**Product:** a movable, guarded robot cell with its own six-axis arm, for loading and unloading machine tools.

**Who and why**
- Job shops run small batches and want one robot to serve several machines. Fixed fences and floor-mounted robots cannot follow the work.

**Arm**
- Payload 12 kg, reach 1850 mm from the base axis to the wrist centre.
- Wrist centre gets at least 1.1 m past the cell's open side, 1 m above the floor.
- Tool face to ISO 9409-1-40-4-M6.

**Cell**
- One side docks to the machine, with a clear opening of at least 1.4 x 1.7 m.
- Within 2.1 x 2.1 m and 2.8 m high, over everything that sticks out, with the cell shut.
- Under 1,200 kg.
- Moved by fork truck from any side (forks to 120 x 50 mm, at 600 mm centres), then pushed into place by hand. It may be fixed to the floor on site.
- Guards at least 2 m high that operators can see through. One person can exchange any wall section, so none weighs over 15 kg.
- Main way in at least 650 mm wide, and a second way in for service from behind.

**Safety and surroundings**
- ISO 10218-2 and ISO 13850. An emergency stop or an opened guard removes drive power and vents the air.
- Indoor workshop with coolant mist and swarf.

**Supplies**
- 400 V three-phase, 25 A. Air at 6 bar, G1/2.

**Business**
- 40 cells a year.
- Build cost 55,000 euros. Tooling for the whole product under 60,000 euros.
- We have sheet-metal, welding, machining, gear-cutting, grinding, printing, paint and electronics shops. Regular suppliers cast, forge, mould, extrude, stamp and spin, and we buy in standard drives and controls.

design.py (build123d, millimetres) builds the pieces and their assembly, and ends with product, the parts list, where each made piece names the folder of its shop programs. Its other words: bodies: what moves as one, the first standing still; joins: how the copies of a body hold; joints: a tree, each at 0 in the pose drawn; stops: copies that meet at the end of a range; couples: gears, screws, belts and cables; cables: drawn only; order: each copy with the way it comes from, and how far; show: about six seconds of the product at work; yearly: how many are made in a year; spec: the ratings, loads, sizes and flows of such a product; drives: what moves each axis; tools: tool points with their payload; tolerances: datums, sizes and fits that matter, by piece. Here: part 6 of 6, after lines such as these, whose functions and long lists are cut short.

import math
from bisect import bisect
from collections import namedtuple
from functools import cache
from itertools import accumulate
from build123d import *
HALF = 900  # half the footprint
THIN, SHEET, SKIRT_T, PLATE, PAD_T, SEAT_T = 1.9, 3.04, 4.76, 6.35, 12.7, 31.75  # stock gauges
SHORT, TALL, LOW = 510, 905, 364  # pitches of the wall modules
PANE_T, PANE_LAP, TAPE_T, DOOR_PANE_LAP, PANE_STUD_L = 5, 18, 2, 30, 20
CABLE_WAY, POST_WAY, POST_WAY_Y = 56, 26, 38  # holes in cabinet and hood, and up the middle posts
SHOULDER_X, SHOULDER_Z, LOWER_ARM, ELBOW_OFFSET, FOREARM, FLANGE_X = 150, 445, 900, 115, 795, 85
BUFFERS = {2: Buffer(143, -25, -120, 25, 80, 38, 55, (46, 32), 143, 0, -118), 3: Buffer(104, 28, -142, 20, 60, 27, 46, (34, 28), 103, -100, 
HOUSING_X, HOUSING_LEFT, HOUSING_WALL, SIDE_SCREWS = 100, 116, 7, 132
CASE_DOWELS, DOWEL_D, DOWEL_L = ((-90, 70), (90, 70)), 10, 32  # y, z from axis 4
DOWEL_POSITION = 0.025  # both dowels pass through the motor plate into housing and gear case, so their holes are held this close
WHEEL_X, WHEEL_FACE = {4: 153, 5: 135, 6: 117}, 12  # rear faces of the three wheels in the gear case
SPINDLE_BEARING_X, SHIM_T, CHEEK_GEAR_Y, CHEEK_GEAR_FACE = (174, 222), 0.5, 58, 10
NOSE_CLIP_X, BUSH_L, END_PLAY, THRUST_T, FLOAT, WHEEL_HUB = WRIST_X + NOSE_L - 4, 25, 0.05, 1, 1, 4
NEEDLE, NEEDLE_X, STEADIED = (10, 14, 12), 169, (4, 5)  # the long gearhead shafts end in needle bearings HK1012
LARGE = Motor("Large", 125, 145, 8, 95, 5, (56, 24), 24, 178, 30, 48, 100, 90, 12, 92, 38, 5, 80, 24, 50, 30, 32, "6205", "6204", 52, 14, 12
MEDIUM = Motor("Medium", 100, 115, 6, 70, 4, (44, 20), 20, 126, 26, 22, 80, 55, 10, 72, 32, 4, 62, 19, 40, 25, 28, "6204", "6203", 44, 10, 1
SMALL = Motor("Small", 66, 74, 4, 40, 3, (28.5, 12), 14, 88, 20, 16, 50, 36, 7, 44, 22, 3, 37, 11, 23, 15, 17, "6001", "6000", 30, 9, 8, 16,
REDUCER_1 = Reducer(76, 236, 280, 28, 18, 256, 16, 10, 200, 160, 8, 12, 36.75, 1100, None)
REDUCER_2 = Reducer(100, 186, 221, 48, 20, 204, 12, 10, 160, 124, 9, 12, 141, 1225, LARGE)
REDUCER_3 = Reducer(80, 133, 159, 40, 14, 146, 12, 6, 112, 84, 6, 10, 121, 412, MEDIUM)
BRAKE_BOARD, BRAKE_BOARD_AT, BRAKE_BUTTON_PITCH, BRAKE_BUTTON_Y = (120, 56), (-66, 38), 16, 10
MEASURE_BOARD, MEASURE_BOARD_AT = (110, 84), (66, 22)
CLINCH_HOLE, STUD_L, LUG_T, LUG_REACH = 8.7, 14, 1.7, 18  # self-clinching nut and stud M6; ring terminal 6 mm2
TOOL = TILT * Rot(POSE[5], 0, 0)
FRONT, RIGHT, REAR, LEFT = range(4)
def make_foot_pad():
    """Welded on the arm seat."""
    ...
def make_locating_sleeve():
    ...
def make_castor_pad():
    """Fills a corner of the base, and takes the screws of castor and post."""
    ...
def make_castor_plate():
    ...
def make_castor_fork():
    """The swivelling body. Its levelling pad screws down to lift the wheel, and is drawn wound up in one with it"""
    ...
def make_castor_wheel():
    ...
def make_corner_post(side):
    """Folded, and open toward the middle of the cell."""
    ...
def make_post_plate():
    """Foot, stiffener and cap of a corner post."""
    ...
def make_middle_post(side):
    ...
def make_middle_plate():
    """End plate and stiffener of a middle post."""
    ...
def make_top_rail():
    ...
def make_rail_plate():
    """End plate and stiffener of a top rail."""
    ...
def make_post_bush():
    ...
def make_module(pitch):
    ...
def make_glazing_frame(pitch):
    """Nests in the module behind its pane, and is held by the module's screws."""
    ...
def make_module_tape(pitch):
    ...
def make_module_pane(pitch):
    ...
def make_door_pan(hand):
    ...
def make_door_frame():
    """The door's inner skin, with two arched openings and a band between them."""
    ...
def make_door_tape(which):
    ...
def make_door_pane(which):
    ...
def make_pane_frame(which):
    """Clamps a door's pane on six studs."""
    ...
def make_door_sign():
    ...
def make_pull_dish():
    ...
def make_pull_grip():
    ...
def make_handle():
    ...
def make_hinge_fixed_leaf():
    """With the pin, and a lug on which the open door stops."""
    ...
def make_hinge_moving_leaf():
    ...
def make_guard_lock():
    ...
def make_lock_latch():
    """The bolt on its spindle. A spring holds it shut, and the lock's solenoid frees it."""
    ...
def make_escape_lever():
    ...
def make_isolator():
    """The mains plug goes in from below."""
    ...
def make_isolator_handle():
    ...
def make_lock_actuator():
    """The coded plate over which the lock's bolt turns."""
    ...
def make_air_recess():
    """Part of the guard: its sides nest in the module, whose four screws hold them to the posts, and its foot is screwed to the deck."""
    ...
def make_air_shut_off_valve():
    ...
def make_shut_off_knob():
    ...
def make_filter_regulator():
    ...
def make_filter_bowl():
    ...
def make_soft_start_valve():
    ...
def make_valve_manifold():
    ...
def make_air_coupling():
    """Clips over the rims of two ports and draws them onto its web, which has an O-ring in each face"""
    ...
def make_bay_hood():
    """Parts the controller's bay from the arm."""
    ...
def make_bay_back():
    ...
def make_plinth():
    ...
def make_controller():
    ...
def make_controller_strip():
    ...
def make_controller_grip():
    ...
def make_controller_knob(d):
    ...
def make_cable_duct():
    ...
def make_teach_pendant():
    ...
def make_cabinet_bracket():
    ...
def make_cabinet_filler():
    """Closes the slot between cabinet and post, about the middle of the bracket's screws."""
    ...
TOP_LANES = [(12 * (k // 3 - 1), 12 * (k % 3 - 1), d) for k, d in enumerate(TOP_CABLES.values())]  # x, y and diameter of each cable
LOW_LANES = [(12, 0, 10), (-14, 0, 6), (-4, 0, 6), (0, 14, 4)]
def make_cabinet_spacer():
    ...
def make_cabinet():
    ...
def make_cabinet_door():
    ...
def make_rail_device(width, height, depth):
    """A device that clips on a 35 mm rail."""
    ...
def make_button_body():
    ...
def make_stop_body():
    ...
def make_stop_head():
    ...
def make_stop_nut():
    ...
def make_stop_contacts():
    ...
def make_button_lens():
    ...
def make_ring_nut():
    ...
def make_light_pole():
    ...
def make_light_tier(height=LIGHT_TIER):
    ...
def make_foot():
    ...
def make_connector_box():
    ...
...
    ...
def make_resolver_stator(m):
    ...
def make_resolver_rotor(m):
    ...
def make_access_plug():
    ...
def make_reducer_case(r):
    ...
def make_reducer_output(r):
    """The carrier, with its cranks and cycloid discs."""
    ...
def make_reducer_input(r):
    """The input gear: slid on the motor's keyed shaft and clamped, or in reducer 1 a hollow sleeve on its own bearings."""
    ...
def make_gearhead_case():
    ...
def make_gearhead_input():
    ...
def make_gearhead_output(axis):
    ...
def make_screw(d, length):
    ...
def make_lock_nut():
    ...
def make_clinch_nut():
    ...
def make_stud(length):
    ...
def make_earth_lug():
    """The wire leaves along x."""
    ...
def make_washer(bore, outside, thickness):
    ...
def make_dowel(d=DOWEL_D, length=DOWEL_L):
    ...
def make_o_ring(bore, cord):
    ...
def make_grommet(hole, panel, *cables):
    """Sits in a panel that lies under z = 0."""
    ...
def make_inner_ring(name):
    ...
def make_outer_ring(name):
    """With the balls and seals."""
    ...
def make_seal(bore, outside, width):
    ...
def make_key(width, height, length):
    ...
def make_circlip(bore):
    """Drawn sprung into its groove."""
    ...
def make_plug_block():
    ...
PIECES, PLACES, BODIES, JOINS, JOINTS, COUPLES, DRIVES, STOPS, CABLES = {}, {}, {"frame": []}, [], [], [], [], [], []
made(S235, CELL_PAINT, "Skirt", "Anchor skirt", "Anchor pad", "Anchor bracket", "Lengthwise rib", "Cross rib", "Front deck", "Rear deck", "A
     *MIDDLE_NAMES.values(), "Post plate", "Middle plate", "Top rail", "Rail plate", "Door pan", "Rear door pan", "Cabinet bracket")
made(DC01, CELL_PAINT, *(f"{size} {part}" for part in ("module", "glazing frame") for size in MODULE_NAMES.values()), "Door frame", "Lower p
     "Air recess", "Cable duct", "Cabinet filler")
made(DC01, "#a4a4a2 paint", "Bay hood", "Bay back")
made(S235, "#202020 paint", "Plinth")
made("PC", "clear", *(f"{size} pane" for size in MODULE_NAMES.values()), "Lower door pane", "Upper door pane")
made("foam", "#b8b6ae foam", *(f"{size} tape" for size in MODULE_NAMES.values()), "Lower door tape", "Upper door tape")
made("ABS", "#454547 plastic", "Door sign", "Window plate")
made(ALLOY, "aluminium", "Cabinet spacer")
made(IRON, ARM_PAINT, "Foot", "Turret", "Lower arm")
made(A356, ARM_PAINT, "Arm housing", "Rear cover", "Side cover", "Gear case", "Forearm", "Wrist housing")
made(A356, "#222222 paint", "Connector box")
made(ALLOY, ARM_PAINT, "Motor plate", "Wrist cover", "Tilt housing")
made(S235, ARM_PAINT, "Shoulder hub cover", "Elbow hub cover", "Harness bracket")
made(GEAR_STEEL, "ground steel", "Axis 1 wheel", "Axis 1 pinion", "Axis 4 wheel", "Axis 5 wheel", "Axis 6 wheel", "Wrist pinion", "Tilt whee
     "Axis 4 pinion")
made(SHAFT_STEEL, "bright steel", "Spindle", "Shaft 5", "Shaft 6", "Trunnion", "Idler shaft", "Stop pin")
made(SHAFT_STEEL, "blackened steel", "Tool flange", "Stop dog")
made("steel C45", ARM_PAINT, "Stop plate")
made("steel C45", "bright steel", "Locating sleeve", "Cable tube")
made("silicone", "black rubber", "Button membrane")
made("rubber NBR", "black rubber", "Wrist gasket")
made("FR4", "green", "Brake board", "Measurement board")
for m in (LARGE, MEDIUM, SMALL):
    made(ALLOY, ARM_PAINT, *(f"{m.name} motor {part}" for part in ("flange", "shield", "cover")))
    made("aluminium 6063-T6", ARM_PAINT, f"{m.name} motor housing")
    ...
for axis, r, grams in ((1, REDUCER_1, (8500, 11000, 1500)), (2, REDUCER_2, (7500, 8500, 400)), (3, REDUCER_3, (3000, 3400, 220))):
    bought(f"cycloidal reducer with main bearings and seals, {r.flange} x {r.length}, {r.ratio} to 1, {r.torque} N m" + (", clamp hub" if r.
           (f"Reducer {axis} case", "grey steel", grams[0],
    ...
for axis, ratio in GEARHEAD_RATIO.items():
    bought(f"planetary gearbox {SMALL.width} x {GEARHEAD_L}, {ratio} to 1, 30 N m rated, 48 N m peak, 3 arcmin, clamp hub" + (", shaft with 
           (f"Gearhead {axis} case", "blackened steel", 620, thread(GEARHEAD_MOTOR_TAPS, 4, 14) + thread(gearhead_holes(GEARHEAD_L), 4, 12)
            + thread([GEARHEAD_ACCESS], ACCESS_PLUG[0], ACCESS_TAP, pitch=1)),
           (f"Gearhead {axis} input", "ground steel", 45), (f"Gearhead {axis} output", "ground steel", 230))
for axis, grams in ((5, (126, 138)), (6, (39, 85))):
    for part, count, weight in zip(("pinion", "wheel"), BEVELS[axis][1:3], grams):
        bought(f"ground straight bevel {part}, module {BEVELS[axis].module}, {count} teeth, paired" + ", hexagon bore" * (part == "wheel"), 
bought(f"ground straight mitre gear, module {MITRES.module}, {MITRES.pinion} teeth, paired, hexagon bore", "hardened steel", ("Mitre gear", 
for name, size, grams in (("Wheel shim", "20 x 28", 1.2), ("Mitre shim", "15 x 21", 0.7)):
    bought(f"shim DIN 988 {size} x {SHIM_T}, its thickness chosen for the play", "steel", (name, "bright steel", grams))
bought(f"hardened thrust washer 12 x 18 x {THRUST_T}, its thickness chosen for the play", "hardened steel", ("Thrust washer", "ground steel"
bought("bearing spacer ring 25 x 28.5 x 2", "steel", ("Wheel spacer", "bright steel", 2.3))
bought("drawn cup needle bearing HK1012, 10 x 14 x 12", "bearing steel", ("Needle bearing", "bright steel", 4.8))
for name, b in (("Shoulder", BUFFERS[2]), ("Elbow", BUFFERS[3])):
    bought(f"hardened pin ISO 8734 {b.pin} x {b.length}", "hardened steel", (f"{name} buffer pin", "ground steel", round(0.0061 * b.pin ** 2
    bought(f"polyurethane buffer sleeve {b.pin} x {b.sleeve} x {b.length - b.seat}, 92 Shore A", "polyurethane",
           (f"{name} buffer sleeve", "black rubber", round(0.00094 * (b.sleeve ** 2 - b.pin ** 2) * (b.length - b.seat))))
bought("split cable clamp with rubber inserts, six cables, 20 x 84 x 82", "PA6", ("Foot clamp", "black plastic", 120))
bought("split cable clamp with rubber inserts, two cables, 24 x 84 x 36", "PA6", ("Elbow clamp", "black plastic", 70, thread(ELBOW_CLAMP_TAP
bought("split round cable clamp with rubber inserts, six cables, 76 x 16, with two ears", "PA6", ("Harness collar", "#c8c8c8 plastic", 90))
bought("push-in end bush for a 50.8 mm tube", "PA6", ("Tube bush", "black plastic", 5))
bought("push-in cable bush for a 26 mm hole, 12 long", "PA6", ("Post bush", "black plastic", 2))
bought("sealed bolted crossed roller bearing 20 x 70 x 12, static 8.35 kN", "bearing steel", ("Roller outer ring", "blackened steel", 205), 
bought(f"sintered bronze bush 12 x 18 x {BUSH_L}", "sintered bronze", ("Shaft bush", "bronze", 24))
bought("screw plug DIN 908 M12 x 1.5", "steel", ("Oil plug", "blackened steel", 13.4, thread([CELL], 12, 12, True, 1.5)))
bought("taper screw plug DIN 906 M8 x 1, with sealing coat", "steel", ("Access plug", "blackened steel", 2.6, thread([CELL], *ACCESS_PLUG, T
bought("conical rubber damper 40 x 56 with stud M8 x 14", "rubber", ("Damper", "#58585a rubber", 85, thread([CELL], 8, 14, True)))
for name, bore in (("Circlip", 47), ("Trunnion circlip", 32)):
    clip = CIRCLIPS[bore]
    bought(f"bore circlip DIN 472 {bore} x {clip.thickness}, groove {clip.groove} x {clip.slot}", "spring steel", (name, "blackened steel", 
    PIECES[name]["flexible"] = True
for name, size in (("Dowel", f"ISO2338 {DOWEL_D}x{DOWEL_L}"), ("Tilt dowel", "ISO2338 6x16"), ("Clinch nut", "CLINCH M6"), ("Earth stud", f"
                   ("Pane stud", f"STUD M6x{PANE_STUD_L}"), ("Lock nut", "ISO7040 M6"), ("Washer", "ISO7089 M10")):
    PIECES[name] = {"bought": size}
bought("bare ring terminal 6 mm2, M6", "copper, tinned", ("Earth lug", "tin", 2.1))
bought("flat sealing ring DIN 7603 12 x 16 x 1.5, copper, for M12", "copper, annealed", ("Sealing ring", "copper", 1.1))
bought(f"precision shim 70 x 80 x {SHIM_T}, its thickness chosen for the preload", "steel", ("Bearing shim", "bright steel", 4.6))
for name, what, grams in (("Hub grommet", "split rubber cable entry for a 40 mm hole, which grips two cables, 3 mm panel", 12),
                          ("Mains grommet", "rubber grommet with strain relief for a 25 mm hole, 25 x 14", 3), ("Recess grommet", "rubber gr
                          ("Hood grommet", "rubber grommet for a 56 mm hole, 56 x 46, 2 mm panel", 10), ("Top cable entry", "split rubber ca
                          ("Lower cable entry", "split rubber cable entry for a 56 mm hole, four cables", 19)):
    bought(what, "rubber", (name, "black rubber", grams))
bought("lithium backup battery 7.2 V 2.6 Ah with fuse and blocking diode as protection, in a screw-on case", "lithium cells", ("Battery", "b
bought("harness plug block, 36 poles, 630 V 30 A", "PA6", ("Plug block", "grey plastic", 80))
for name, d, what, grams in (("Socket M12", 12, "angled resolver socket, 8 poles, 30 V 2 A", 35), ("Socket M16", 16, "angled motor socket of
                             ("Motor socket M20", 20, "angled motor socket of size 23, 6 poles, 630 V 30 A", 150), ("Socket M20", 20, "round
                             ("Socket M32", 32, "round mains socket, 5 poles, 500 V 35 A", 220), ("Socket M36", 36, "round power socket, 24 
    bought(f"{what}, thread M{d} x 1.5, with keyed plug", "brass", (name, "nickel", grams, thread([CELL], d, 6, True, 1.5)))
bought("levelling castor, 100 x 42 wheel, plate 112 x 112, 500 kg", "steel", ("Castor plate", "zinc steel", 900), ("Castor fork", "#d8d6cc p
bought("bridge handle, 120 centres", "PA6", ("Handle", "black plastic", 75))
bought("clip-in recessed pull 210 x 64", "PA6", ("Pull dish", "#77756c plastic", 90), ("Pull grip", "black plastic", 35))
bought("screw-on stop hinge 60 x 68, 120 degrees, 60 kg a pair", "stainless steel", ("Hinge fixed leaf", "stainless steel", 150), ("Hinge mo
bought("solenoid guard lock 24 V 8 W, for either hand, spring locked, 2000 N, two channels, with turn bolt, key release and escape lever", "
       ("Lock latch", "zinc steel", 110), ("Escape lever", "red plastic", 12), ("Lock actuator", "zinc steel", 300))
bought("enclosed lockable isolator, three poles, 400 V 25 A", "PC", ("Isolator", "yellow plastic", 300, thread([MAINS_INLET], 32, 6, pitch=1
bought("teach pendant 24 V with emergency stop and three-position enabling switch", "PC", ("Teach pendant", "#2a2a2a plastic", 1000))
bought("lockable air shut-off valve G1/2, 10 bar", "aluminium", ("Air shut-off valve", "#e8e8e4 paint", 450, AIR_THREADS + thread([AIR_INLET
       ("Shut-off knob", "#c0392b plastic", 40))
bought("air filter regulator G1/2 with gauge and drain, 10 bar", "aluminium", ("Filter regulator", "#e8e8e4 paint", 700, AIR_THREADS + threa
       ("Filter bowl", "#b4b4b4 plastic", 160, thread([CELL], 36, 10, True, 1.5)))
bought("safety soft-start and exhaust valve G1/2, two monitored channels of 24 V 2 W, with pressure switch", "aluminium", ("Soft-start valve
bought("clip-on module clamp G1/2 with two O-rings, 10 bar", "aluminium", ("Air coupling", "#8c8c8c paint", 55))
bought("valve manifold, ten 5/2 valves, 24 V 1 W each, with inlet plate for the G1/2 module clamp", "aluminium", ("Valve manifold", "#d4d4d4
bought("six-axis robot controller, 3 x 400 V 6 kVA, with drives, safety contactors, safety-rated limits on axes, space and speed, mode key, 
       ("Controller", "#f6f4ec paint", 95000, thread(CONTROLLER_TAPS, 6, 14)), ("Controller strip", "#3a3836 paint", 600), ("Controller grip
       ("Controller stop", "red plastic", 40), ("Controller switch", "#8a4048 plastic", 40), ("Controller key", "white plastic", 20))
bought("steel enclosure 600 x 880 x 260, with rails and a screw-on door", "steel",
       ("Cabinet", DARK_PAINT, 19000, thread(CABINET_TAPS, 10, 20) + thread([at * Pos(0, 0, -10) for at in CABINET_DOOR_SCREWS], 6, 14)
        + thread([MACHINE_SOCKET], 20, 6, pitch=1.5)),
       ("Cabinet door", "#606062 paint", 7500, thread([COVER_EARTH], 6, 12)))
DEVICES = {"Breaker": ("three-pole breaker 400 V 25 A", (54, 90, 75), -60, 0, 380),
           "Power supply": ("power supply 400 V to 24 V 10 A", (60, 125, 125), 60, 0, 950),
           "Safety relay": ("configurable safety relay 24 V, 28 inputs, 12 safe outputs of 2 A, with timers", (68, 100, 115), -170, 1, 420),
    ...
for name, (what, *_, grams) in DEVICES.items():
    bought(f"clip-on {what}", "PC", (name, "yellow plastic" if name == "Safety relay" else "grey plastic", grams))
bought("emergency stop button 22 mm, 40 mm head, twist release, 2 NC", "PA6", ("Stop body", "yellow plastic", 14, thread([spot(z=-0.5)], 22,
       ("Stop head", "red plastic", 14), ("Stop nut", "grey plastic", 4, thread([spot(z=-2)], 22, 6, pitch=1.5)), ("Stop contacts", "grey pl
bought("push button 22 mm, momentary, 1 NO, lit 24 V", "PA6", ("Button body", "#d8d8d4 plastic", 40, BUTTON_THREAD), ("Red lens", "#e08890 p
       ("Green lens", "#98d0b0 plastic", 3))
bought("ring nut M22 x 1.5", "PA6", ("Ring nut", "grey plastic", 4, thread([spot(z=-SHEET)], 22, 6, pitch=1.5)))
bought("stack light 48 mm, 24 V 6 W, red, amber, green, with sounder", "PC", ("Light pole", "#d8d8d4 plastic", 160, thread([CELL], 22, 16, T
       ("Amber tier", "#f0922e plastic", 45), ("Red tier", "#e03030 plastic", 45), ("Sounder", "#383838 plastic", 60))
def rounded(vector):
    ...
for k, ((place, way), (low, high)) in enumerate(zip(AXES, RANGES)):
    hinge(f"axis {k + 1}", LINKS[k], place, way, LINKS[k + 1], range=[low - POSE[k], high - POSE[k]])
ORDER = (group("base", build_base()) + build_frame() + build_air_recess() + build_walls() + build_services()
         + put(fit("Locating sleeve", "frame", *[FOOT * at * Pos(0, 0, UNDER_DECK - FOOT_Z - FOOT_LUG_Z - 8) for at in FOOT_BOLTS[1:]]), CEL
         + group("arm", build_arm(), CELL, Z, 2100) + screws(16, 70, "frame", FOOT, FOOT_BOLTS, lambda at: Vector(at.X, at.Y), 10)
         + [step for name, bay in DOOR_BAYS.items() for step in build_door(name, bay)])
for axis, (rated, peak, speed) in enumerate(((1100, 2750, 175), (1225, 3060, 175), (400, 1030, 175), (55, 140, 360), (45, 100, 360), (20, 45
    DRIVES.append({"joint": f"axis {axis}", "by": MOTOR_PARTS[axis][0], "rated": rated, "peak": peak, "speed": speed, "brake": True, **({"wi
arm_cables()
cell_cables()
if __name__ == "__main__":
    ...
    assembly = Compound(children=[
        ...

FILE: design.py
        *[at * make_foot_pad() for at in PLACES["Foot pad"]],  # Foot pad
        *[at * make_castor_pad() for at in PLACES["Castor pad"]],  # Castor pad
        *[at * make_corner_post(FRONT) for at in PLACES["Front right post"]],  # Front right post
        *[at * make_corner_post(RIGHT) for at in PLACES["Rear right post"]],  # Rear right post
        *[at * make_corner_post(REAR) for at in PLACES["Rear left post"]],  # Rear left post
        *[at * make_corner_post(LEFT) for at in PLACES["Front left post"]],  # Front left post
        *[at * make_middle_post(RIGHT) for at in PLACES["Control post"]],  # Control post
        *[at * make_middle_post(REAR) for at in PLACES["Rear middle post"]],  # Rear middle post
        *[at * make_middle_post(LEFT) for at in PLACES["Left middle post"]],  # Left middle post
        *[at * make_post_plate() for at in PLACES["Post plate"]],  # Post plate
        *[at * make_middle_plate() for at in PLACES["Middle plate"]],  # Middle plate
        *[at * make_top_rail() for at in PLACES["Top rail"]],  # Top rail
        *[at * make_rail_plate() for at in PLACES["Rail plate"]],  # Rail plate
        *[at * make_door_pan(1) for at in PLACES["Door pan"]],  # Door pan
        *[at * make_door_pan(-1) for at in PLACES["Rear door pan"]],  # Rear door pan
        *[at * make_cabinet_bracket() for at in PLACES["Cabinet bracket"]],  # Cabinet bracket
        *[at * make_cabinet_filler() for at in PLACES["Cabinet filler"]],  # Cabinet filler
        *[at * make_module(SHORT) for at in PLACES["Short module"]],  # Short module
        *[at * make_module(TALL) for at in PLACES["Tall module"]],  # Tall module
        *[at * make_module(LOW) for at in PLACES["Low module"]],  # Low module
        *[at * make_glazing_frame(SHORT) for at in PLACES["Short glazing frame"]],  # Short glazing frame
        *[at * make_glazing_frame(TALL) for at in PLACES["Tall glazing frame"]],  # Tall glazing frame
        *[at * make_glazing_frame(LOW) for at in PLACES["Low glazing frame"]],  # Low glazing frame
        *[at * make_door_frame() for at in PLACES["Door frame"]],  # Door frame
        *[at * make_pane_frame(0) for at in PLACES["Lower pane frame"]],  # Lower pane frame
        *[at * make_pane_frame(1) for at in PLACES["Upper pane frame"]],  # Upper pane frame
        *[at * make_air_recess() for at in PLACES["Air recess"]],  # Air recess
        *[at * make_cable_duct() for at in PLACES["Cable duct"]],  # Cable duct
        *[at * make_bay_hood() for at in PLACES["Bay hood"]],  # Bay hood
        *[at * make_bay_back() for at in PLACES["Bay back"]],  # Bay back
        *[at * make_plinth() for at in PLACES["Plinth"]],  # Plinth
        *[at * make_module_pane(SHORT) for at in PLACES["Short pane"]],  # Short pane
        *[at * make_module_pane(TALL) for at in PLACES["Tall pane"]],  # Tall pane
        *[at * make_module_pane(LOW) for at in PLACES["Low pane"]],  # Low pane
        *[at * make_door_pane(0) for at in PLACES["Lower door pane"]],  # Lower door pane
        *[at * make_door_pane(1) for at in PLACES["Upper door pane"]],  # Upper door pane
        *[at * make_module_tape(SHORT) for at in PLACES["Short tape"]],  # Short tape
        *[at * make_module_tape(TALL) for at in PLACES["Tall tape"]],  # Tall tape
        *[at * make_module_tape(LOW) for at in PLACES["Low tape"]],  # Low tape
        *[at * make_door_tape(0) for at in PLACES["Lower door tape"]],  # Lower door tape
        *[at * make_door_tape(1) for at in PLACES["Upper door tape"]],  # Upper door tape
        *[at * make_door_sign() for at in PLACES["Door sign"]],  # Door sign
        *[at * make_window_plate() for at in PLACES["Window plate"]],  # Window plate
        *[at * make_cabinet_spacer() for at in PLACES["Cabinet spacer"]],  # Cabinet spacer
        *[at * make_foot() for at in PLACES["Foot"]],  # Foot
        *[at * make_turret() for at in PLACES["Turret"]],  # Turret
        *[at * make_lower_arm() for at in PLACES["Lower arm"]],  # Lower arm
        *[at * make_arm_housing() for at in PLACES["Arm housing"]],  # Arm housing
        *[at * make_rear_cover() for at in PLACES["Rear cover"]],  # Rear cover
        *[at * make_side_cover() for at in PLACES["Side cover"]],  # Side cover
        *[at * make_gear_case() for at in PLACES["Gear case"]],  # Gear case
        *[at * make_forearm() for at in PLACES["Forearm"]],  # Forearm
        *[at * make_wrist_housing() for at in PLACES["Wrist housing"]],  # Wrist housing
        *[at * make_connector_box() for at in PLACES["Connector box"]],  # Connector box
        *[at * make_motor_plate() for at in PLACES["Motor plate"]],  # Motor plate
        *[at * make_wrist_cover() for at in PLACES["Wrist cover"]],  # Wrist cover
        *[at * make_tilt_housing() for at in PLACES["Tilt housing"]],  # Tilt housing

        *[at * make_hub_cover(REDUCER_2) for at in PLACES["Shoulder hub cover"]],  # Shoulder hub cover
        *[at * make_hub_cover(REDUCER_3) for at in PLACES["Elbow hub cover"]],  # Elbow hub cover
        *[at * make_harness_bracket() for at in PLACES["Harness bracket"]],  # Harness bracket
        *[at * make_axis_1_wheel() for at in PLACES["Axis 1 wheel"]],  # Axis 1 wheel
        *[at * make_axis_1_pinion() for at in PLACES["Axis 1 pinion"]],  # Axis 1 pinion
        *[at * make_axis_4_wheel() for at in PLACES["Axis 4 wheel"]],  # Axis 4 wheel
        *[at * make_axis_5_wheel() for at in PLACES["Axis 5 wheel"]],  # Axis 5 wheel
        *[at * make_axis_6_wheel() for at in PLACES["Axis 6 wheel"]],  # Axis 6 wheel
        *[at * make_wrist_pinion() for at in PLACES["Wrist pinion"]],  # Wrist pinion
        *[at * make_wrist_pinion(4) for at in PLACES["Axis 4 pinion"]],  # Axis 4 pinion
        *[at * make_tilt_wheel() for at in PLACES["Tilt wheel"]],  # Tilt wheel
        *[at * make_idler_wheel() for at in PLACES["Idler wheel"]],  # Idler wheel
        *[at * make_cross_shaft() for at in PLACES["Cross shaft"]],  # Cross shaft
        *[at * make_spindle() for at in PLACES["Spindle"]],  # Spindle
        *[at * make_shaft_5() for at in PLACES["Shaft 5"]],  # Shaft 5
        *[at * make_shaft_6() for at in PLACES["Shaft 6"]],  # Shaft 6
        *[at * make_trunnion() for at in PLACES["Trunnion"]],  # Trunnion
        *[at * make_idler_shaft() for at in PLACES["Idler shaft"]],  # Idler shaft
        *[at * make_stop_pin() for at in PLACES["Stop pin"]],  # Stop pin
        *[at * make_stop_dog() for at in PLACES["Stop dog"]],  # Stop dog
        *[at * make_stop_plate() for at in PLACES["Stop plate"]],  # Stop plate
        *[at * make_tool_flange() for at in PLACES["Tool flange"]],  # Tool flange
        *[at * make_locating_sleeve() for at in PLACES["Locating sleeve"]],  # Locating sleeve
        *[at * make_cable_tube() for at in PLACES["Cable tube"]],  # Cable tube
        *[at * make_button_membrane() for at in PLACES["Button membrane"]],  # Button membrane
        *[at * make_wrist_gasket() for at in PLACES["Wrist gasket"]],  # Wrist gasket
        *[at * make_board(BRAKE_BOARD) for at in PLACES["Brake board"]],  # Brake board
        *[at * make_board(MEASURE_BOARD) for at in PLACES["Measurement board"]],  # Measurement board
        *[at * make_motor_flange(LARGE) for at in PLACES["Large motor flange"]],  # Large motor flange
        *[at * make_motor_shield(LARGE) for at in PLACES["Large motor shield"]],  # Large motor shield
        *[at * make_motor_cover(LARGE) for at in PLACES["Large motor cover"]],  # Large motor cover
        *[at * make_motor_housing(LARGE) for at in PLACES["Large motor housing"]],  # Large motor housing
        *[at * make_motor_shaft(LARGE) for at in PLACES["Large motor shaft"]],  # Large motor shaft
        *[at * make_wave_washer(LARGE) for at in PLACES["Large wave washer"]],  # Large wave washer
        *[at * make_stator(LARGE) for at in PLACES["Large stator"]],  # Large stator
        *[at * make_rotor(LARGE) for at in PLACES["Large rotor"]],  # Large rotor
        *[at * make_brake_body(LARGE) for at in PLACES["Large brake body"]],  # Large brake body
        *[at * make_brake_disc(LARGE) for at in PLACES["Large brake disc"]],  # Large brake disc
        *[at * make_resolver_stator(LARGE) for at in PLACES["Large resolver stator"]],  # Large resolver stator
        *[at * make_resolver_rotor(LARGE) for at in PLACES["Large resolver rotor"]],  # Large resolver rotor
        *[at * make_motor_flange(MEDIUM) for at in PLACES["Medium motor flange"]],  # Medium motor flange
        *[at * make_motor_shield(MEDIUM) for at in PLACES["Medium motor shield"]],  # Medium motor shield
        *[at * make_motor_cover(MEDIUM) for at in PLACES["Medium motor cover"]],  # Medium motor cover
        *[at * make_motor_housing(MEDIUM) for at in PLACES["Medium motor housing"]],  # Medium motor housing
        *[at * make_motor_shaft(MEDIUM) for at in PLACES["Medium motor shaft"]],  # Medium motor shaft
        *[at * make_wave_washer(MEDIUM) for at in PLACES["Medium wave washer"]],  # Medium wave washer
        *[at * make_stator(MEDIUM) for at in PLACES["Medium stator"]],  # Medium stator
        *[at * make_rotor(MEDIUM) for at in PLACES["Medium rotor"]],  # Medium rotor
        *[at * make_brake_body(MEDIUM) for at in PLACES["Medium brake body"]],  # Medium brake body
        *[at * make_brake_disc(MEDIUM) for at in PLACES["Medium brake disc"]],  # Medium brake disc
        *[at * make_resolver_stator(MEDIUM) for at in PLACES["Medium resolver stator"]],  # Medium resolver stator
        *[at * make_resolver_rotor(MEDIUM) for at in PLACES["Medium resolver rotor"]],  # Medium resolver rotor
        *[at * make_motor_flange(SMALL) for at in PLACES["Small motor flange"]],  # Small motor flange
        *[at * make_motor_shield(SMALL) for at in PLACES["Small motor shield"]],  # Small motor shield
        *[at * make_motor_cover(SMALL) for at in PLACES["Small motor cover"]],  # Small motor cover
        *[at * make_motor_housing(SMALL) for at in PLACES["Small motor housing"]],  # Small motor housing
        *[at * make_motor_shaft(SMALL) for at in PLACES["Small motor shaft"]],  # Small motor shaft
        *[at * make_wave_washer(SMALL) for at in PLACES["Small wave washer"]],  # Small wave washer
        *[at * make_stator(SMALL) for at in PLACES["Small stator"]],  # Small stator
        *[at * make_rotor(SMALL) for at in PLACES["Small rotor"]],  # Small rotor
        *[at * make_brake_body(SMALL) for at in PLACES["Small brake body"]],  # Small brake body
        *[at * make_brake_disc(SMALL) for at in PLACES["Small brake disc"]],  # Small brake disc
        *[at * make_resolver_stator(SMALL) for at in PLACES["Small resolver stator"]],  # Small resolver stator
        *[at * make_resolver_rotor(SMALL) for at in PLACES["Small resolver rotor"]],  # Small resolver rotor
        *[at * make_reducer_case(REDUCER_1) for at in PLACES["Reducer 1 case"]],  # Reducer 1 case
        *[at * make_reducer_output(REDUCER_1) for at in PLACES["Reducer 1 output"]],  # Reducer 1 output
        *[at * make_reducer_input(REDUCER_1) for at in PLACES["Reducer 1 input"]],  # Reducer 1 input
        *[at * make_reducer_case(REDUCER_2) for at in PLACES["Reducer 2 case"]],  # Reducer 2 case
        *[at * make_reducer_output(REDUCER_2) for at in PLACES["Reducer 2 output"]],  # Reducer 2 output
        *[at * make_reducer_input(REDUCER_2) for at in PLACES["Reducer 2 input"]],  # Reducer 2 input
        *[at * make_reducer_case(REDUCER_3) for at in PLACES["Reducer 3 case"]],  # Reducer 3 case
        *[at * make_reducer_output(REDUCER_3) for at in PLACES["Reducer 3 output"]],  # Reducer 3 output
        *[at * make_reducer_input(REDUCER_3) for at in PLACES["Reducer 3 input"]],  # Reducer 3 input
        *[at * make_gearhead_case() for at in PLACES["Gearhead 4 case"]],  # Gearhead 4 case
        *[at * make_gearhead_input() for at in PLACES["Gearhead 4 input"]],  # Gearhead 4 input
        *[at * make_gearhead_output(4) for at in PLACES["Gearhead 4 output"]],  # Gearhead 4 output
        *[at * make_gearhead_case() for at in PLACES["Gearhead 5 case"]],  # Gearhead 5 case
        *[at * make_gearhead_input() for at in PLACES["Gearhead 5 input"]],  # Gearhead 5 input
        *[at * make_gearhead_output(5) for at in PLACES["Gearhead 5 output"]],  # Gearhead 5 output
        *[at * make_gearhead_case() for at in PLACES["Gearhead 6 case"]],  # Gearhead 6 case
        *[at * make_gearhead_input() for at in PLACES["Gearhead 6 input"]],  # Gearhead 6 input
        *[at * make_gearhead_output(6) for at in PLACES["Gearhead 6 output"]],  # Gearhead 6 output
        *[at * make_bevel_pinion(5) for at in PLACES["Bevel pinion 5"]],  # Bevel pinion 5
        *[at * make_bevel_wheel(5) for at in PLACES["Bevel wheel 5"]],  # Bevel wheel 5
        *[at * make_bevel_pinion(6) for at in PLACES["Bevel pinion 6"]],  # Bevel pinion 6
        *[at * make_bevel_wheel(6) for at in PLACES["Bevel wheel 6"]],  # Bevel wheel 6
        *[at * make_mitre_gear() for at in PLACES["Mitre gear"]],  # Mitre gear
        *[at * make_washer(20.1, 28, SHIM_T) for at in PLACES["Wheel shim"]],  # Wheel shim
        *[at * make_washer(15.1, 21, SHIM_T) for at in PLACES["Mitre shim"]],  # Mitre shim
        *[at * make_washer(NEEDLE[0] + 0.03, *NEEDLE[1:]) for at in PLACES["Needle bearing"]],  # Needle bearing
        *[at * make_washer(12.1, 18, THRUST_T) for at in PLACES["Thrust washer"]],  # Thrust washer
        *[at * make_washer(25.1, 28.5, WHEEL_X[4] - WHEEL_X[5] - WHEEL_FACE - WHEEL_HUB) for at in PLACES["Wheel spacer"]],  # Wheel spacer
        *[at * make_roller_outer_ring() for at in PLACES["Roller outer ring"]],  # Roller outer ring
        *[at * make_roller_inner_ring() for at in PLACES["Roller inner ring"]],  # Roller inner ring
        *[at * make_shaft_bush() for at in PLACES["Shaft bush"]],  # Shaft bush
        *[at * make_oil_plug() for at in PLACES["Oil plug"]],  # Oil plug
        *[at * make_access_plug() for at in PLACES["Access plug"]],  # Access plug
        *[at * make_damper() for at in PLACES["Damper"]],  # Damper
        *[at * make_buffer_pin(BUFFERS[2]) for at in PLACES["Shoulder buffer pin"]],  # Shoulder buffer pin
        *[at * make_buffer_sleeve(BUFFERS[2]) for at in PLACES["Shoulder buffer sleeve"]],  # Shoulder buffer sleeve
        *[at * make_buffer_pin(BUFFERS[3]) for at in PLACES["Elbow buffer pin"]],  # Elbow buffer pin
        *[at * make_buffer_sleeve(BUFFERS[3]) for at in PLACES["Elbow buffer sleeve"]],  # Elbow buffer sleeve
        *[at * make_foot_clamp() for at in PLACES["Foot clamp"]],  # Foot clamp
        *[at * make_elbow_clamp() for at in PLACES["Elbow clamp"]],  # Elbow clamp
        *[at * make_harness_collar() for at in PLACES["Harness collar"]],  # Harness collar
        *[at * make_tube_bush() for at in PLACES["Tube bush"]],  # Tube bush
        *[at * make_post_bush() for at in PLACES["Post bush"]],  # Post bush
        *[at * make_circlip(47) for at in PLACES["Circlip"]],  # Circlip
        *[at * make_circlip(32) for at in PLACES["Trunnion circlip"]],  # Trunnion circlip
        *[at * make_dowel() for at in PLACES["Dowel"]],  # Dowel
        *[at * make_dowel(6, 16) for at in PLACES["Tilt dowel"]],  # Tilt dowel
        *[at * make_clinch_nut() for at in PLACES["Clinch nut"]],  # Clinch nut
        *[at * make_stud(STUD_L) for at in PLACES["Earth stud"]],  # Earth stud
        *[at * make_stud(PANE_STUD_L) for at in PLACES["Pane stud"]],  # Pane stud
        *[at * make_lock_nut() for at in PLACES["Lock nut"]],  # Lock nut
        *[at * make_washer(10.5, 20, 2) for at in PLACES["Washer"]],  # Washer
        *[at * make_earth_lug() for at in PLACES["Earth lug"]],  # Earth lug
        *[at * make_washer(12.2, 16, 1.5) for at in PLACES["Sealing ring"]],  # Sealing ring
        *[at * make_grommet(40, SHEET, *HUB_LANES) for at in PLACES["Hub grommet"]],  # Hub grommet
        *[at * make_grommet(25, 1.5, (0, 0, 14)) for at in PLACES["Mains grommet"]],  # Mains grommet
        *[at * make_grommet(30, 2, (0, 0, 24)) for at in PLACES["Recess grommet"]],  # Recess grommet
        *[at * make_grommet(CABLE_WAY, 2, (0, 0, 46)) for at in PLACES["Hood grommet"]],  # Hood grommet
        *[at * make_grommet(CABLE_WAY, 1.5, *TOP_LANES) for at in PLACES["Top cable entry"]],  # Top cable entry
        *[at * make_grommet(CABLE_WAY, 1.5, *LOW_LANES) for at in PLACES["Lower cable entry"]],  # Lower cable entry
        *[at * make_battery() for at in PLACES["Battery"]],  # Battery
        *[at * make_plug_block() for at in PLACES["Plug block"]],  # Plug block
        *[at * make_angled_socket(12) for at in PLACES["Socket M12"]],  # Socket M12
        *[at * make_angled_socket(16) for at in PLACES["Socket M16"]],  # Socket M16
        *[at * make_angled_socket(20) for at in PLACES["Motor socket M20"]],  # Motor socket M20
        *[at * make_socket(20) for at in PLACES["Socket M20"]],  # Socket M20
        *[at * make_socket(32) for at in PLACES["Socket M32"]],  # Socket M32
        *[at * make_socket(36) for at in PLACES["Socket M36"]],  # Socket M36
        *[at * make_castor_plate() for at in PLACES["Castor plate"]],  # Castor plate
        *[at * make_castor_fork() for at in PLACES["Castor fork"]],  # Castor fork
        *[at * make_castor_wheel() for at in PLACES["Castor wheel"]],  # Castor wheel
        *[at * make_handle() for at in PLACES["Handle"]],  # Handle
        *[at * make_pull_dish() for at in PLACES["Pull dish"]],  # Pull dish
        *[at * make_pull_grip() for at in PLACES["Pull grip"]],  # Pull grip
        *[at * make_hinge_fixed_leaf() for at in PLACES["Hinge fixed leaf"]],  # Hinge fixed leaf
        *[at * make_hinge_moving_leaf() for at in PLACES["Hinge moving leaf"]],  # Hinge moving leaf
        *[at * make_guard_lock() for at in PLACES["Guard lock"]],  # Guard lock
        *[at * make_lock_latch() for at in PLACES["Lock latch"]],  # Lock latch
        *[at * make_escape_lever() for at in PLACES["Escape lever"]],  # Escape lever
        *[at * make_lock_actuator() for at in PLACES["Lock actuator"]],  # Lock actuator
        *[at * make_isolator() for at in PLACES["Isolator"]],  # Isolator
        *[at * make_isolator_handle() for at in PLACES["Isolator handle"]],  # Isolator handle
        *[at * make_teach_pendant() for at in PLACES["Teach pendant"]],  # Teach pendant
        *[at * make_air_shut_off_valve() for at in PLACES["Air shut-off valve"]],  # Air shut-off valve
        *[at * make_shut_off_knob() for at in PLACES["Shut-off knob"]],  # Shut-off knob
        *[at * make_filter_regulator() for at in PLACES["Filter regulator"]],  # Filter regulator
        *[at * make_filter_bowl() for at in PLACES["Filter bowl"]],  # Filter bowl
        *[at * make_soft_start_valve() for at in PLACES["Soft-start valve"]],  # Soft-start valve
        *[at * make_valve_manifold() for at in PLACES["Valve manifold"]],  # Valve manifold
        *[at * make_air_coupling() for at in PLACES["Air coupling"]],  # Air coupling
        *[at * make_controller() for at in PLACES["Controller"]],  # Controller
        *[at * make_controller_strip() for at in PLACES["Controller strip"]],  # Controller strip
        *[at * make_controller_grip() for at in PLACES["Controller grip"]],  # Controller grip
        *[at * make_controller_knob(48) for at in PLACES["Controller stop"]],  # Controller stop
        *[at * make_controller_knob(36) for at in PLACES["Controller switch"]],  # Controller switch
        *[at * make_controller_knob(28) for at in PLACES["Controller key"]],  # Controller key
        *[at * make_cabinet() for at in PLACES["Cabinet"]],  # Cabinet
        *[at * make_cabinet_door() for at in PLACES["Cabinet door"]],  # Cabinet door
        *[at * make_rail_device(*DEVICES["Breaker"][1]) for at in PLACES["Breaker"]],  # Breaker
        *[at * make_rail_device(*DEVICES["Power supply"][1]) for at in PLACES["Power supply"]],  # Power supply
        *[at * make_rail_device(*DEVICES["Safety relay"][1]) for at in PLACES["Safety relay"]],  # Safety relay
        *[at * make_rail_device(*DEVICES["PLC"][1]) for at in PLACES["PLC"]],  # PLC
        *[at * make_rail_device(*DEVICES["Output module"][1]) for at in PLACES["Output module"]],  # Output module
        *[at * make_rail_device(*DEVICES["Network switch"][1]) for at in PLACES["Network switch"]],  # Network switch
        *[at * make_rail_device(*DEVICES["Supply breaker"][1]) for at in PLACES["Supply breaker"]],  # Supply breaker
        *[at * make_rail_device(*DEVICES["Earth terminal"][1]) for at in PLACES["Earth terminal"]],  # Earth terminal
        *[at * make_rail_device(*DEVICES["Fuse block"][1]) for at in PLACES["Fuse block"]],  # Fuse block
        *[at * make_stop_body() for at in PLACES["Stop body"]],  # Stop body
        *[at * make_stop_head() for at in PLACES["Stop head"]],  # Stop head
        *[at * make_stop_nut() for at in PLACES["Stop nut"]],  # Stop nut
        *[at * make_stop_contacts() for at in PLACES["Stop contacts"]],  # Stop contacts
        *[at * make_button_body() for at in PLACES["Button body"]],  # Button body
        *[at * make_button_lens() for at in PLACES["Red lens"]],  # Red lens
        *[at * make_button_lens() for at in PLACES["Blue lens"]],  # Blue lens
        *[at * make_button_lens() for at in PLACES["Green lens"]],  # Green lens
        *[at * make_ring_nut() for at in PLACES["Ring nut"]],  # Ring nut
        *[at * make_light_pole() for at in PLACES["Light pole"]],  # Light pole
        *[at * make_light_tier() for at in PLACES["Green tier"]],  # Green tier
        *[at * make_light_tier() for at in PLACES["Amber tier"]],  # Amber tier
        *[at * make_light_tier() for at in PLACES["Red tier"]],  # Red tier
        *[at * make_light_tier(46) for at in PLACES["Sounder"]],  # Sounder
        *[at * make_washer(70.1, 80, SHIM_T) for at in PLACES["Bearing shim"]],  # Bearing shim
        *[at * make_inner_ring("3002") for at in PLACES["Bearing 3002 inner"]],  # Bearing 3002 inner
        *[at * make_outer_ring("3002") for at in PLACES["Bearing 3002 outer"]],  # Bearing 3002 outer
        *[at * make_inner_ring("3204") for at in PLACES["Bearing 3204 inner"]],  # Bearing 3204 inner
        *[at * make_outer_ring("3204") for at in PLACES["Bearing 3204 outer"]],  # Bearing 3204 outer
        *[at * make_inner_ring("6000") for at in PLACES["Bearing 6000 inner"]],  # Bearing 6000 inner
        *[at * make_outer_ring("6000") for at in PLACES["Bearing 6000 outer"]],  # Bearing 6000 outer
        *[at * make_inner_ring("6001") for at in PLACES["Bearing 6001 inner"]],  # Bearing 6001 inner
        *[at * make_outer_ring("6001") for at in PLACES["Bearing 6001 outer"]],  # Bearing 6001 outer
        *[at * make_inner_ring("6005") for at in PLACES["Bearing 6005 inner"]],  # Bearing 6005 inner
        *[at * make_outer_ring("6005") for at in PLACES["Bearing 6005 outer"]],  # Bearing 6005 outer
        *[at * make_inner_ring("6203") for at in PLACES["Bearing 6203 inner"]],  # Bearing 6203 inner
        *[at * make_outer_ring("6203") for at in PLACES["Bearing 6203 outer"]],  # Bearing 6203 outer
        *[at * make_inner_ring("6204") for at in PLACES["Bearing 6204 inner"]],  # Bearing 6204 inner
        *[at * make_outer_ring("6204") for at in PLACES["Bearing 6204 outer"]],  # Bearing 6204 outer
        *[at * make_inner_ring("6205") for at in PLACES["Bearing 6205 inner"]],  # Bearing 6205 inner
        *[at * make_outer_ring("6205") for at in PLACES["Bearing 6205 outer"]],  # Bearing 6205 outer
        *[at * make_inner_ring("6303") for at in PLACES["Bearing 6303 inner"]],  # Bearing 6303 inner
        *[at * make_outer_ring("6303") for at in PLACES["Bearing 6303 outer"]],  # Bearing 6303 outer
        *[at * make_inner_ring("6805") for at in PLACES["Bearing 6805 inner"]],  # Bearing 6805 inner
        *[at * make_outer_ring("6805") for at in PLACES["Bearing 6805 outer"]],  # Bearing 6805 outer
        *[at * make_inner_ring("6900") for at in PLACES["Bearing 6900 inner"]],  # Bearing 6900 inner
        *[at * make_outer_ring("6900") for at in PLACES["Bearing 6900 outer"]],  # Bearing 6900 outer
        *[at * make_inner_ring("6910") for at in PLACES["Bearing 6910 inner"]],  # Bearing 6910 inner
        *[at * make_outer_ring("6910") for at in PLACES["Bearing 6910 outer"]],  # Bearing 6910 outer
        *[at * make_inner_ring("7014") for at in PLACES["Bearing 7014 inner"]],  # Bearing 7014 inner
        *[at * make_outer_ring("7014") for at in PLACES["Bearing 7014 outer"]],  # Bearing 7014 outer
        *[at * make_key(4, 4, 10) for at in PLACES["Key 4x4x10"]],  # Key 4x4x10
        *[at * make_key(4, 4, 12) for at in PLACES["Key 4x4x12"]],  # Key 4x4x12
        *[at * make_key(4, 4, 14) for at in PLACES["Key 4x4x14"]],  # Key 4x4x14
        *[at * make_key(4, 4, 18) for at in PLACES["Key 4x4x18"]],  # Key 4x4x18
        *[at * make_key(5, 5, 14) for at in PLACES["Key 5x5x14"]],  # Key 5x5x14
        *[at * make_key(5, 5, 32) for at in PLACES["Key 5x5x32"]],  # Key 5x5x32
        *[at * make_key(6, 6, 25) for at in PLACES["Key 6x6x25"]],  # Key 6x6x25
        *[at * make_key(8, 7, 20) for at in PLACES["Key 8x7x20"]],  # Key 8x7x20
        *[at * make_key(8, 7, 25) for at in PLACES["Key 8x7x25"]],  # Key 8x7x25
        *[at * make_key(8, 7, 32) for at in PLACES["Key 8x7x32"]],  # Key 8x7x32
        *[at * make_o_ring(74, 2) for at in PLACES["O-ring 74x2"]],  # O-ring 74x2
        *[at * make_o_ring(80, 2) for at in PLACES["O-ring 80x2"]],  # O-ring 80x2
        *[at * make_o_ring(100, 2) for at in PLACES["O-ring 100x2"]],  # O-ring 100x2
        *[at * make_o_ring(120, 3) for at in PLACES["O-ring 120x3"]],  # O-ring 120x3
        *[at * make_o_ring(231, 3) for at in PLACES["O-ring 231x3"]],  # O-ring 231x3
        *[at * make_screw(3, 8) for at in PLACES["Screw M3x8"]],  # Screw M3x8
        *[at * make_screw(3, 16) for at in PLACES["Screw M3x16"]],  # Screw M3x16
        *[at * make_screw(3, 22) for at in PLACES["Screw M3x22"]],  # Screw M3x22
        *[at * make_screw(3, 30) for at in PLACES["Screw M3x30"]],  # Screw M3x30
        *[at * make_screw(3, 40) for at in PLACES["Screw M3x40"]],  # Screw M3x40
        *[at * make_screw(4, 16) for at in PLACES["Screw M4x16"]],  # Screw M4x16
        *[at * make_screw(4, 25) for at in PLACES["Screw M4x25"]],  # Screw M4x25
        *[at * make_screw(4, 40) for at in PLACES["Screw M4x40"]],  # Screw M4x40
        *[at * make_screw(4, 55) for at in PLACES["Screw M4x55"]],  # Screw M4x55
        *[at * make_screw(5, 12) for at in PLACES["Screw M5x12"]],  # Screw M5x12
        *[at * make_screw(5, 16) for at in PLACES["Screw M5x16"]],  # Screw M5x16
        *[at * make_screw(5, 25) for at in PLACES["Screw M5x25"]],  # Screw M5x25
        *[at * make_screw(5, 30) for at in PLACES["Screw M5x30"]],  # Screw M5x30
        *[at * make_screw(5, 50) for at in PLACES["Screw M5x50"]],  # Screw M5x50
        *[at * make_screw(5, 90) for at in PLACES["Screw M5x90"]],  # Screw M5x90
        *[at * make_screw(6, 8) for at in PLACES["Screw M6x8"]],  # Screw M6x8
        *[at * make_screw(6, 10) for at in PLACES["Screw M6x10"]],  # Screw M6x10
        *[at * make_screw(6, 12) for at in PLACES["Screw M6x12"]],  # Screw M6x12
        *[at * make_screw(6, 14) for at in PLACES["Screw M6x14"]],  # Screw M6x14
        *[at * make_screw(6, 16) for at in PLACES["Screw M6x16"]],  # Screw M6x16
        *[at * make_screw(6, 20) for at in PLACES["Screw M6x20"]],  # Screw M6x20
        *[at * make_screw(6, 25) for at in PLACES["Screw M6x25"]],  # Screw M6x25
        *[at * make_screw(6, 35) for at in PLACES["Screw M6x35"]],  # Screw M6x35
        *[at * make_screw(6, 50) for at in PLACES["Screw M6x50"]],  # Screw M6x50
        *[at * make_screw(8, 20) for at in PLACES["Screw M8x20"]],  # Screw M8x20
        *[at * make_screw(8, 25) for at in PLACES["Screw M8x25"]],  # Screw M8x25
        *[at * make_screw(8, 35) for at in PLACES["Screw M8x35"]],  # Screw M8x35
        *[at * make_screw(8, 40) for at in PLACES["Screw M8x40"]],  # Screw M8x40
        *[at * make_screw(8, 100) for at in PLACES["Screw M8x100"]],  # Screw M8x100
        *[at * make_screw(10, 20) for at in PLACES["Screw M10x20"]],  # Screw M10x20
        *[at * make_screw(10, 25) for at in PLACES["Screw M10x25"]],  # Screw M10x25
        *[at * make_screw(10, 35) for at in PLACES["Screw M10x35"]],  # Screw M10x35
        *[at * make_screw(10, 40) for at in PLACES["Screw M10x40"]],  # Screw M10x40
        *[at * make_screw(10, 100) for at in PLACES["Screw M10x100"]],  # Screw M10x100
        *[at * make_screw(12, 40) for at in PLACES["Screw M12x40"]],  # Screw M12x40
        *[at * make_screw(16, 70) for at in PLACES["Screw M16x70"]],  # Screw M16x70
        *[at * make_seal(20, 35, 7) for at in PLACES["Shaft seal 20x35x7"]],  # Shaft seal 20x35x7
        *[at * make_seal(25, 40, 7) for at in PLACES["Shaft seal 25x40x7"]],  # Shaft seal 25x40x7
        *[at * make_seal(50, 62, 5) for at in PLACES["Shaft seal 50x62x5"]],  # Shaft seal 50x62x5
        *[at * make_seal(60, 80, 8) for at in PLACES["Shaft seal 60x80x8"]],  # Shaft seal 60x80x8
        *[at * make_seal(80, 110, 7) for at in PLACES["Shaft seal 80x110x7"]],  # Shaft seal 80x110x7
    ])

DOWEL_HOLES = {"Motor plate": [[*at, PAD_T / 2] for at in CASE_DOWELS], "Gear case": [[*at, DOWEL_D / 2] for at in CASE_DOWELS],
               "Arm housing": [[HOUSING_X - DOWEL_D / 2, y, ELBOW_OFFSET + z] for y, z in CASE_DOWELS]}

product = {
    "name": "Modular robot cell with a six-axis arm",
    "yearly": 40,
    "pieces": PIECES,
    "bodies": BODIES,
    "joins": JOINS,
    "joints": JOINTS,
    "stops": STOPS,
    "couples": COUPLES,
    "drives": DRIVES,
    "tolerances": {name: {"features": [{"at": at, "size": "H7", "position": DOWEL_POSITION} for at in places]} for name, places in DOWEL_HOLES.items()},
    "tools": [{"on": "Tool flange-1", "at": rounded((TOOL * Pos(FLANGE_X, 0)).position), "payload_kg": 12}],
    "cables": CABLES,
    "order": ORDER,
    "show": [{"move": {"axis 1": 90, "axis 6": -200}, "seconds": 1.2},
             {"move": {"axis 2": 65, "axis 3": -35, "axis 5": -30}, "seconds": 1.2},
             {"move": {"axis 2": 45, "axis 3": -50, "axis 4": 90, "axis 5": -110, "axis 6": 220}, "seconds": 1.4},
             {"move": {"axis 2": 0, "axis 3": 0, "axis 4": 0, "axis 5": 0}, "seconds": 1.2},
             {"move": {"axis 1": 0, "axis 6": 0}, "seconds": 1.2}],
    # The mass is an estimate: 284 kg of arm and some 800 kg of cell
    "spec": {"size": [2 * HALF + 108, 2 * HALF + 83, 2496], "grams": 1_080_000, "volts": 400, "watts": 3400,
             "mates": [["Tool flange-1", "PCD 40"], ["Air shut-off valve-1", "G1/2"]]},
}
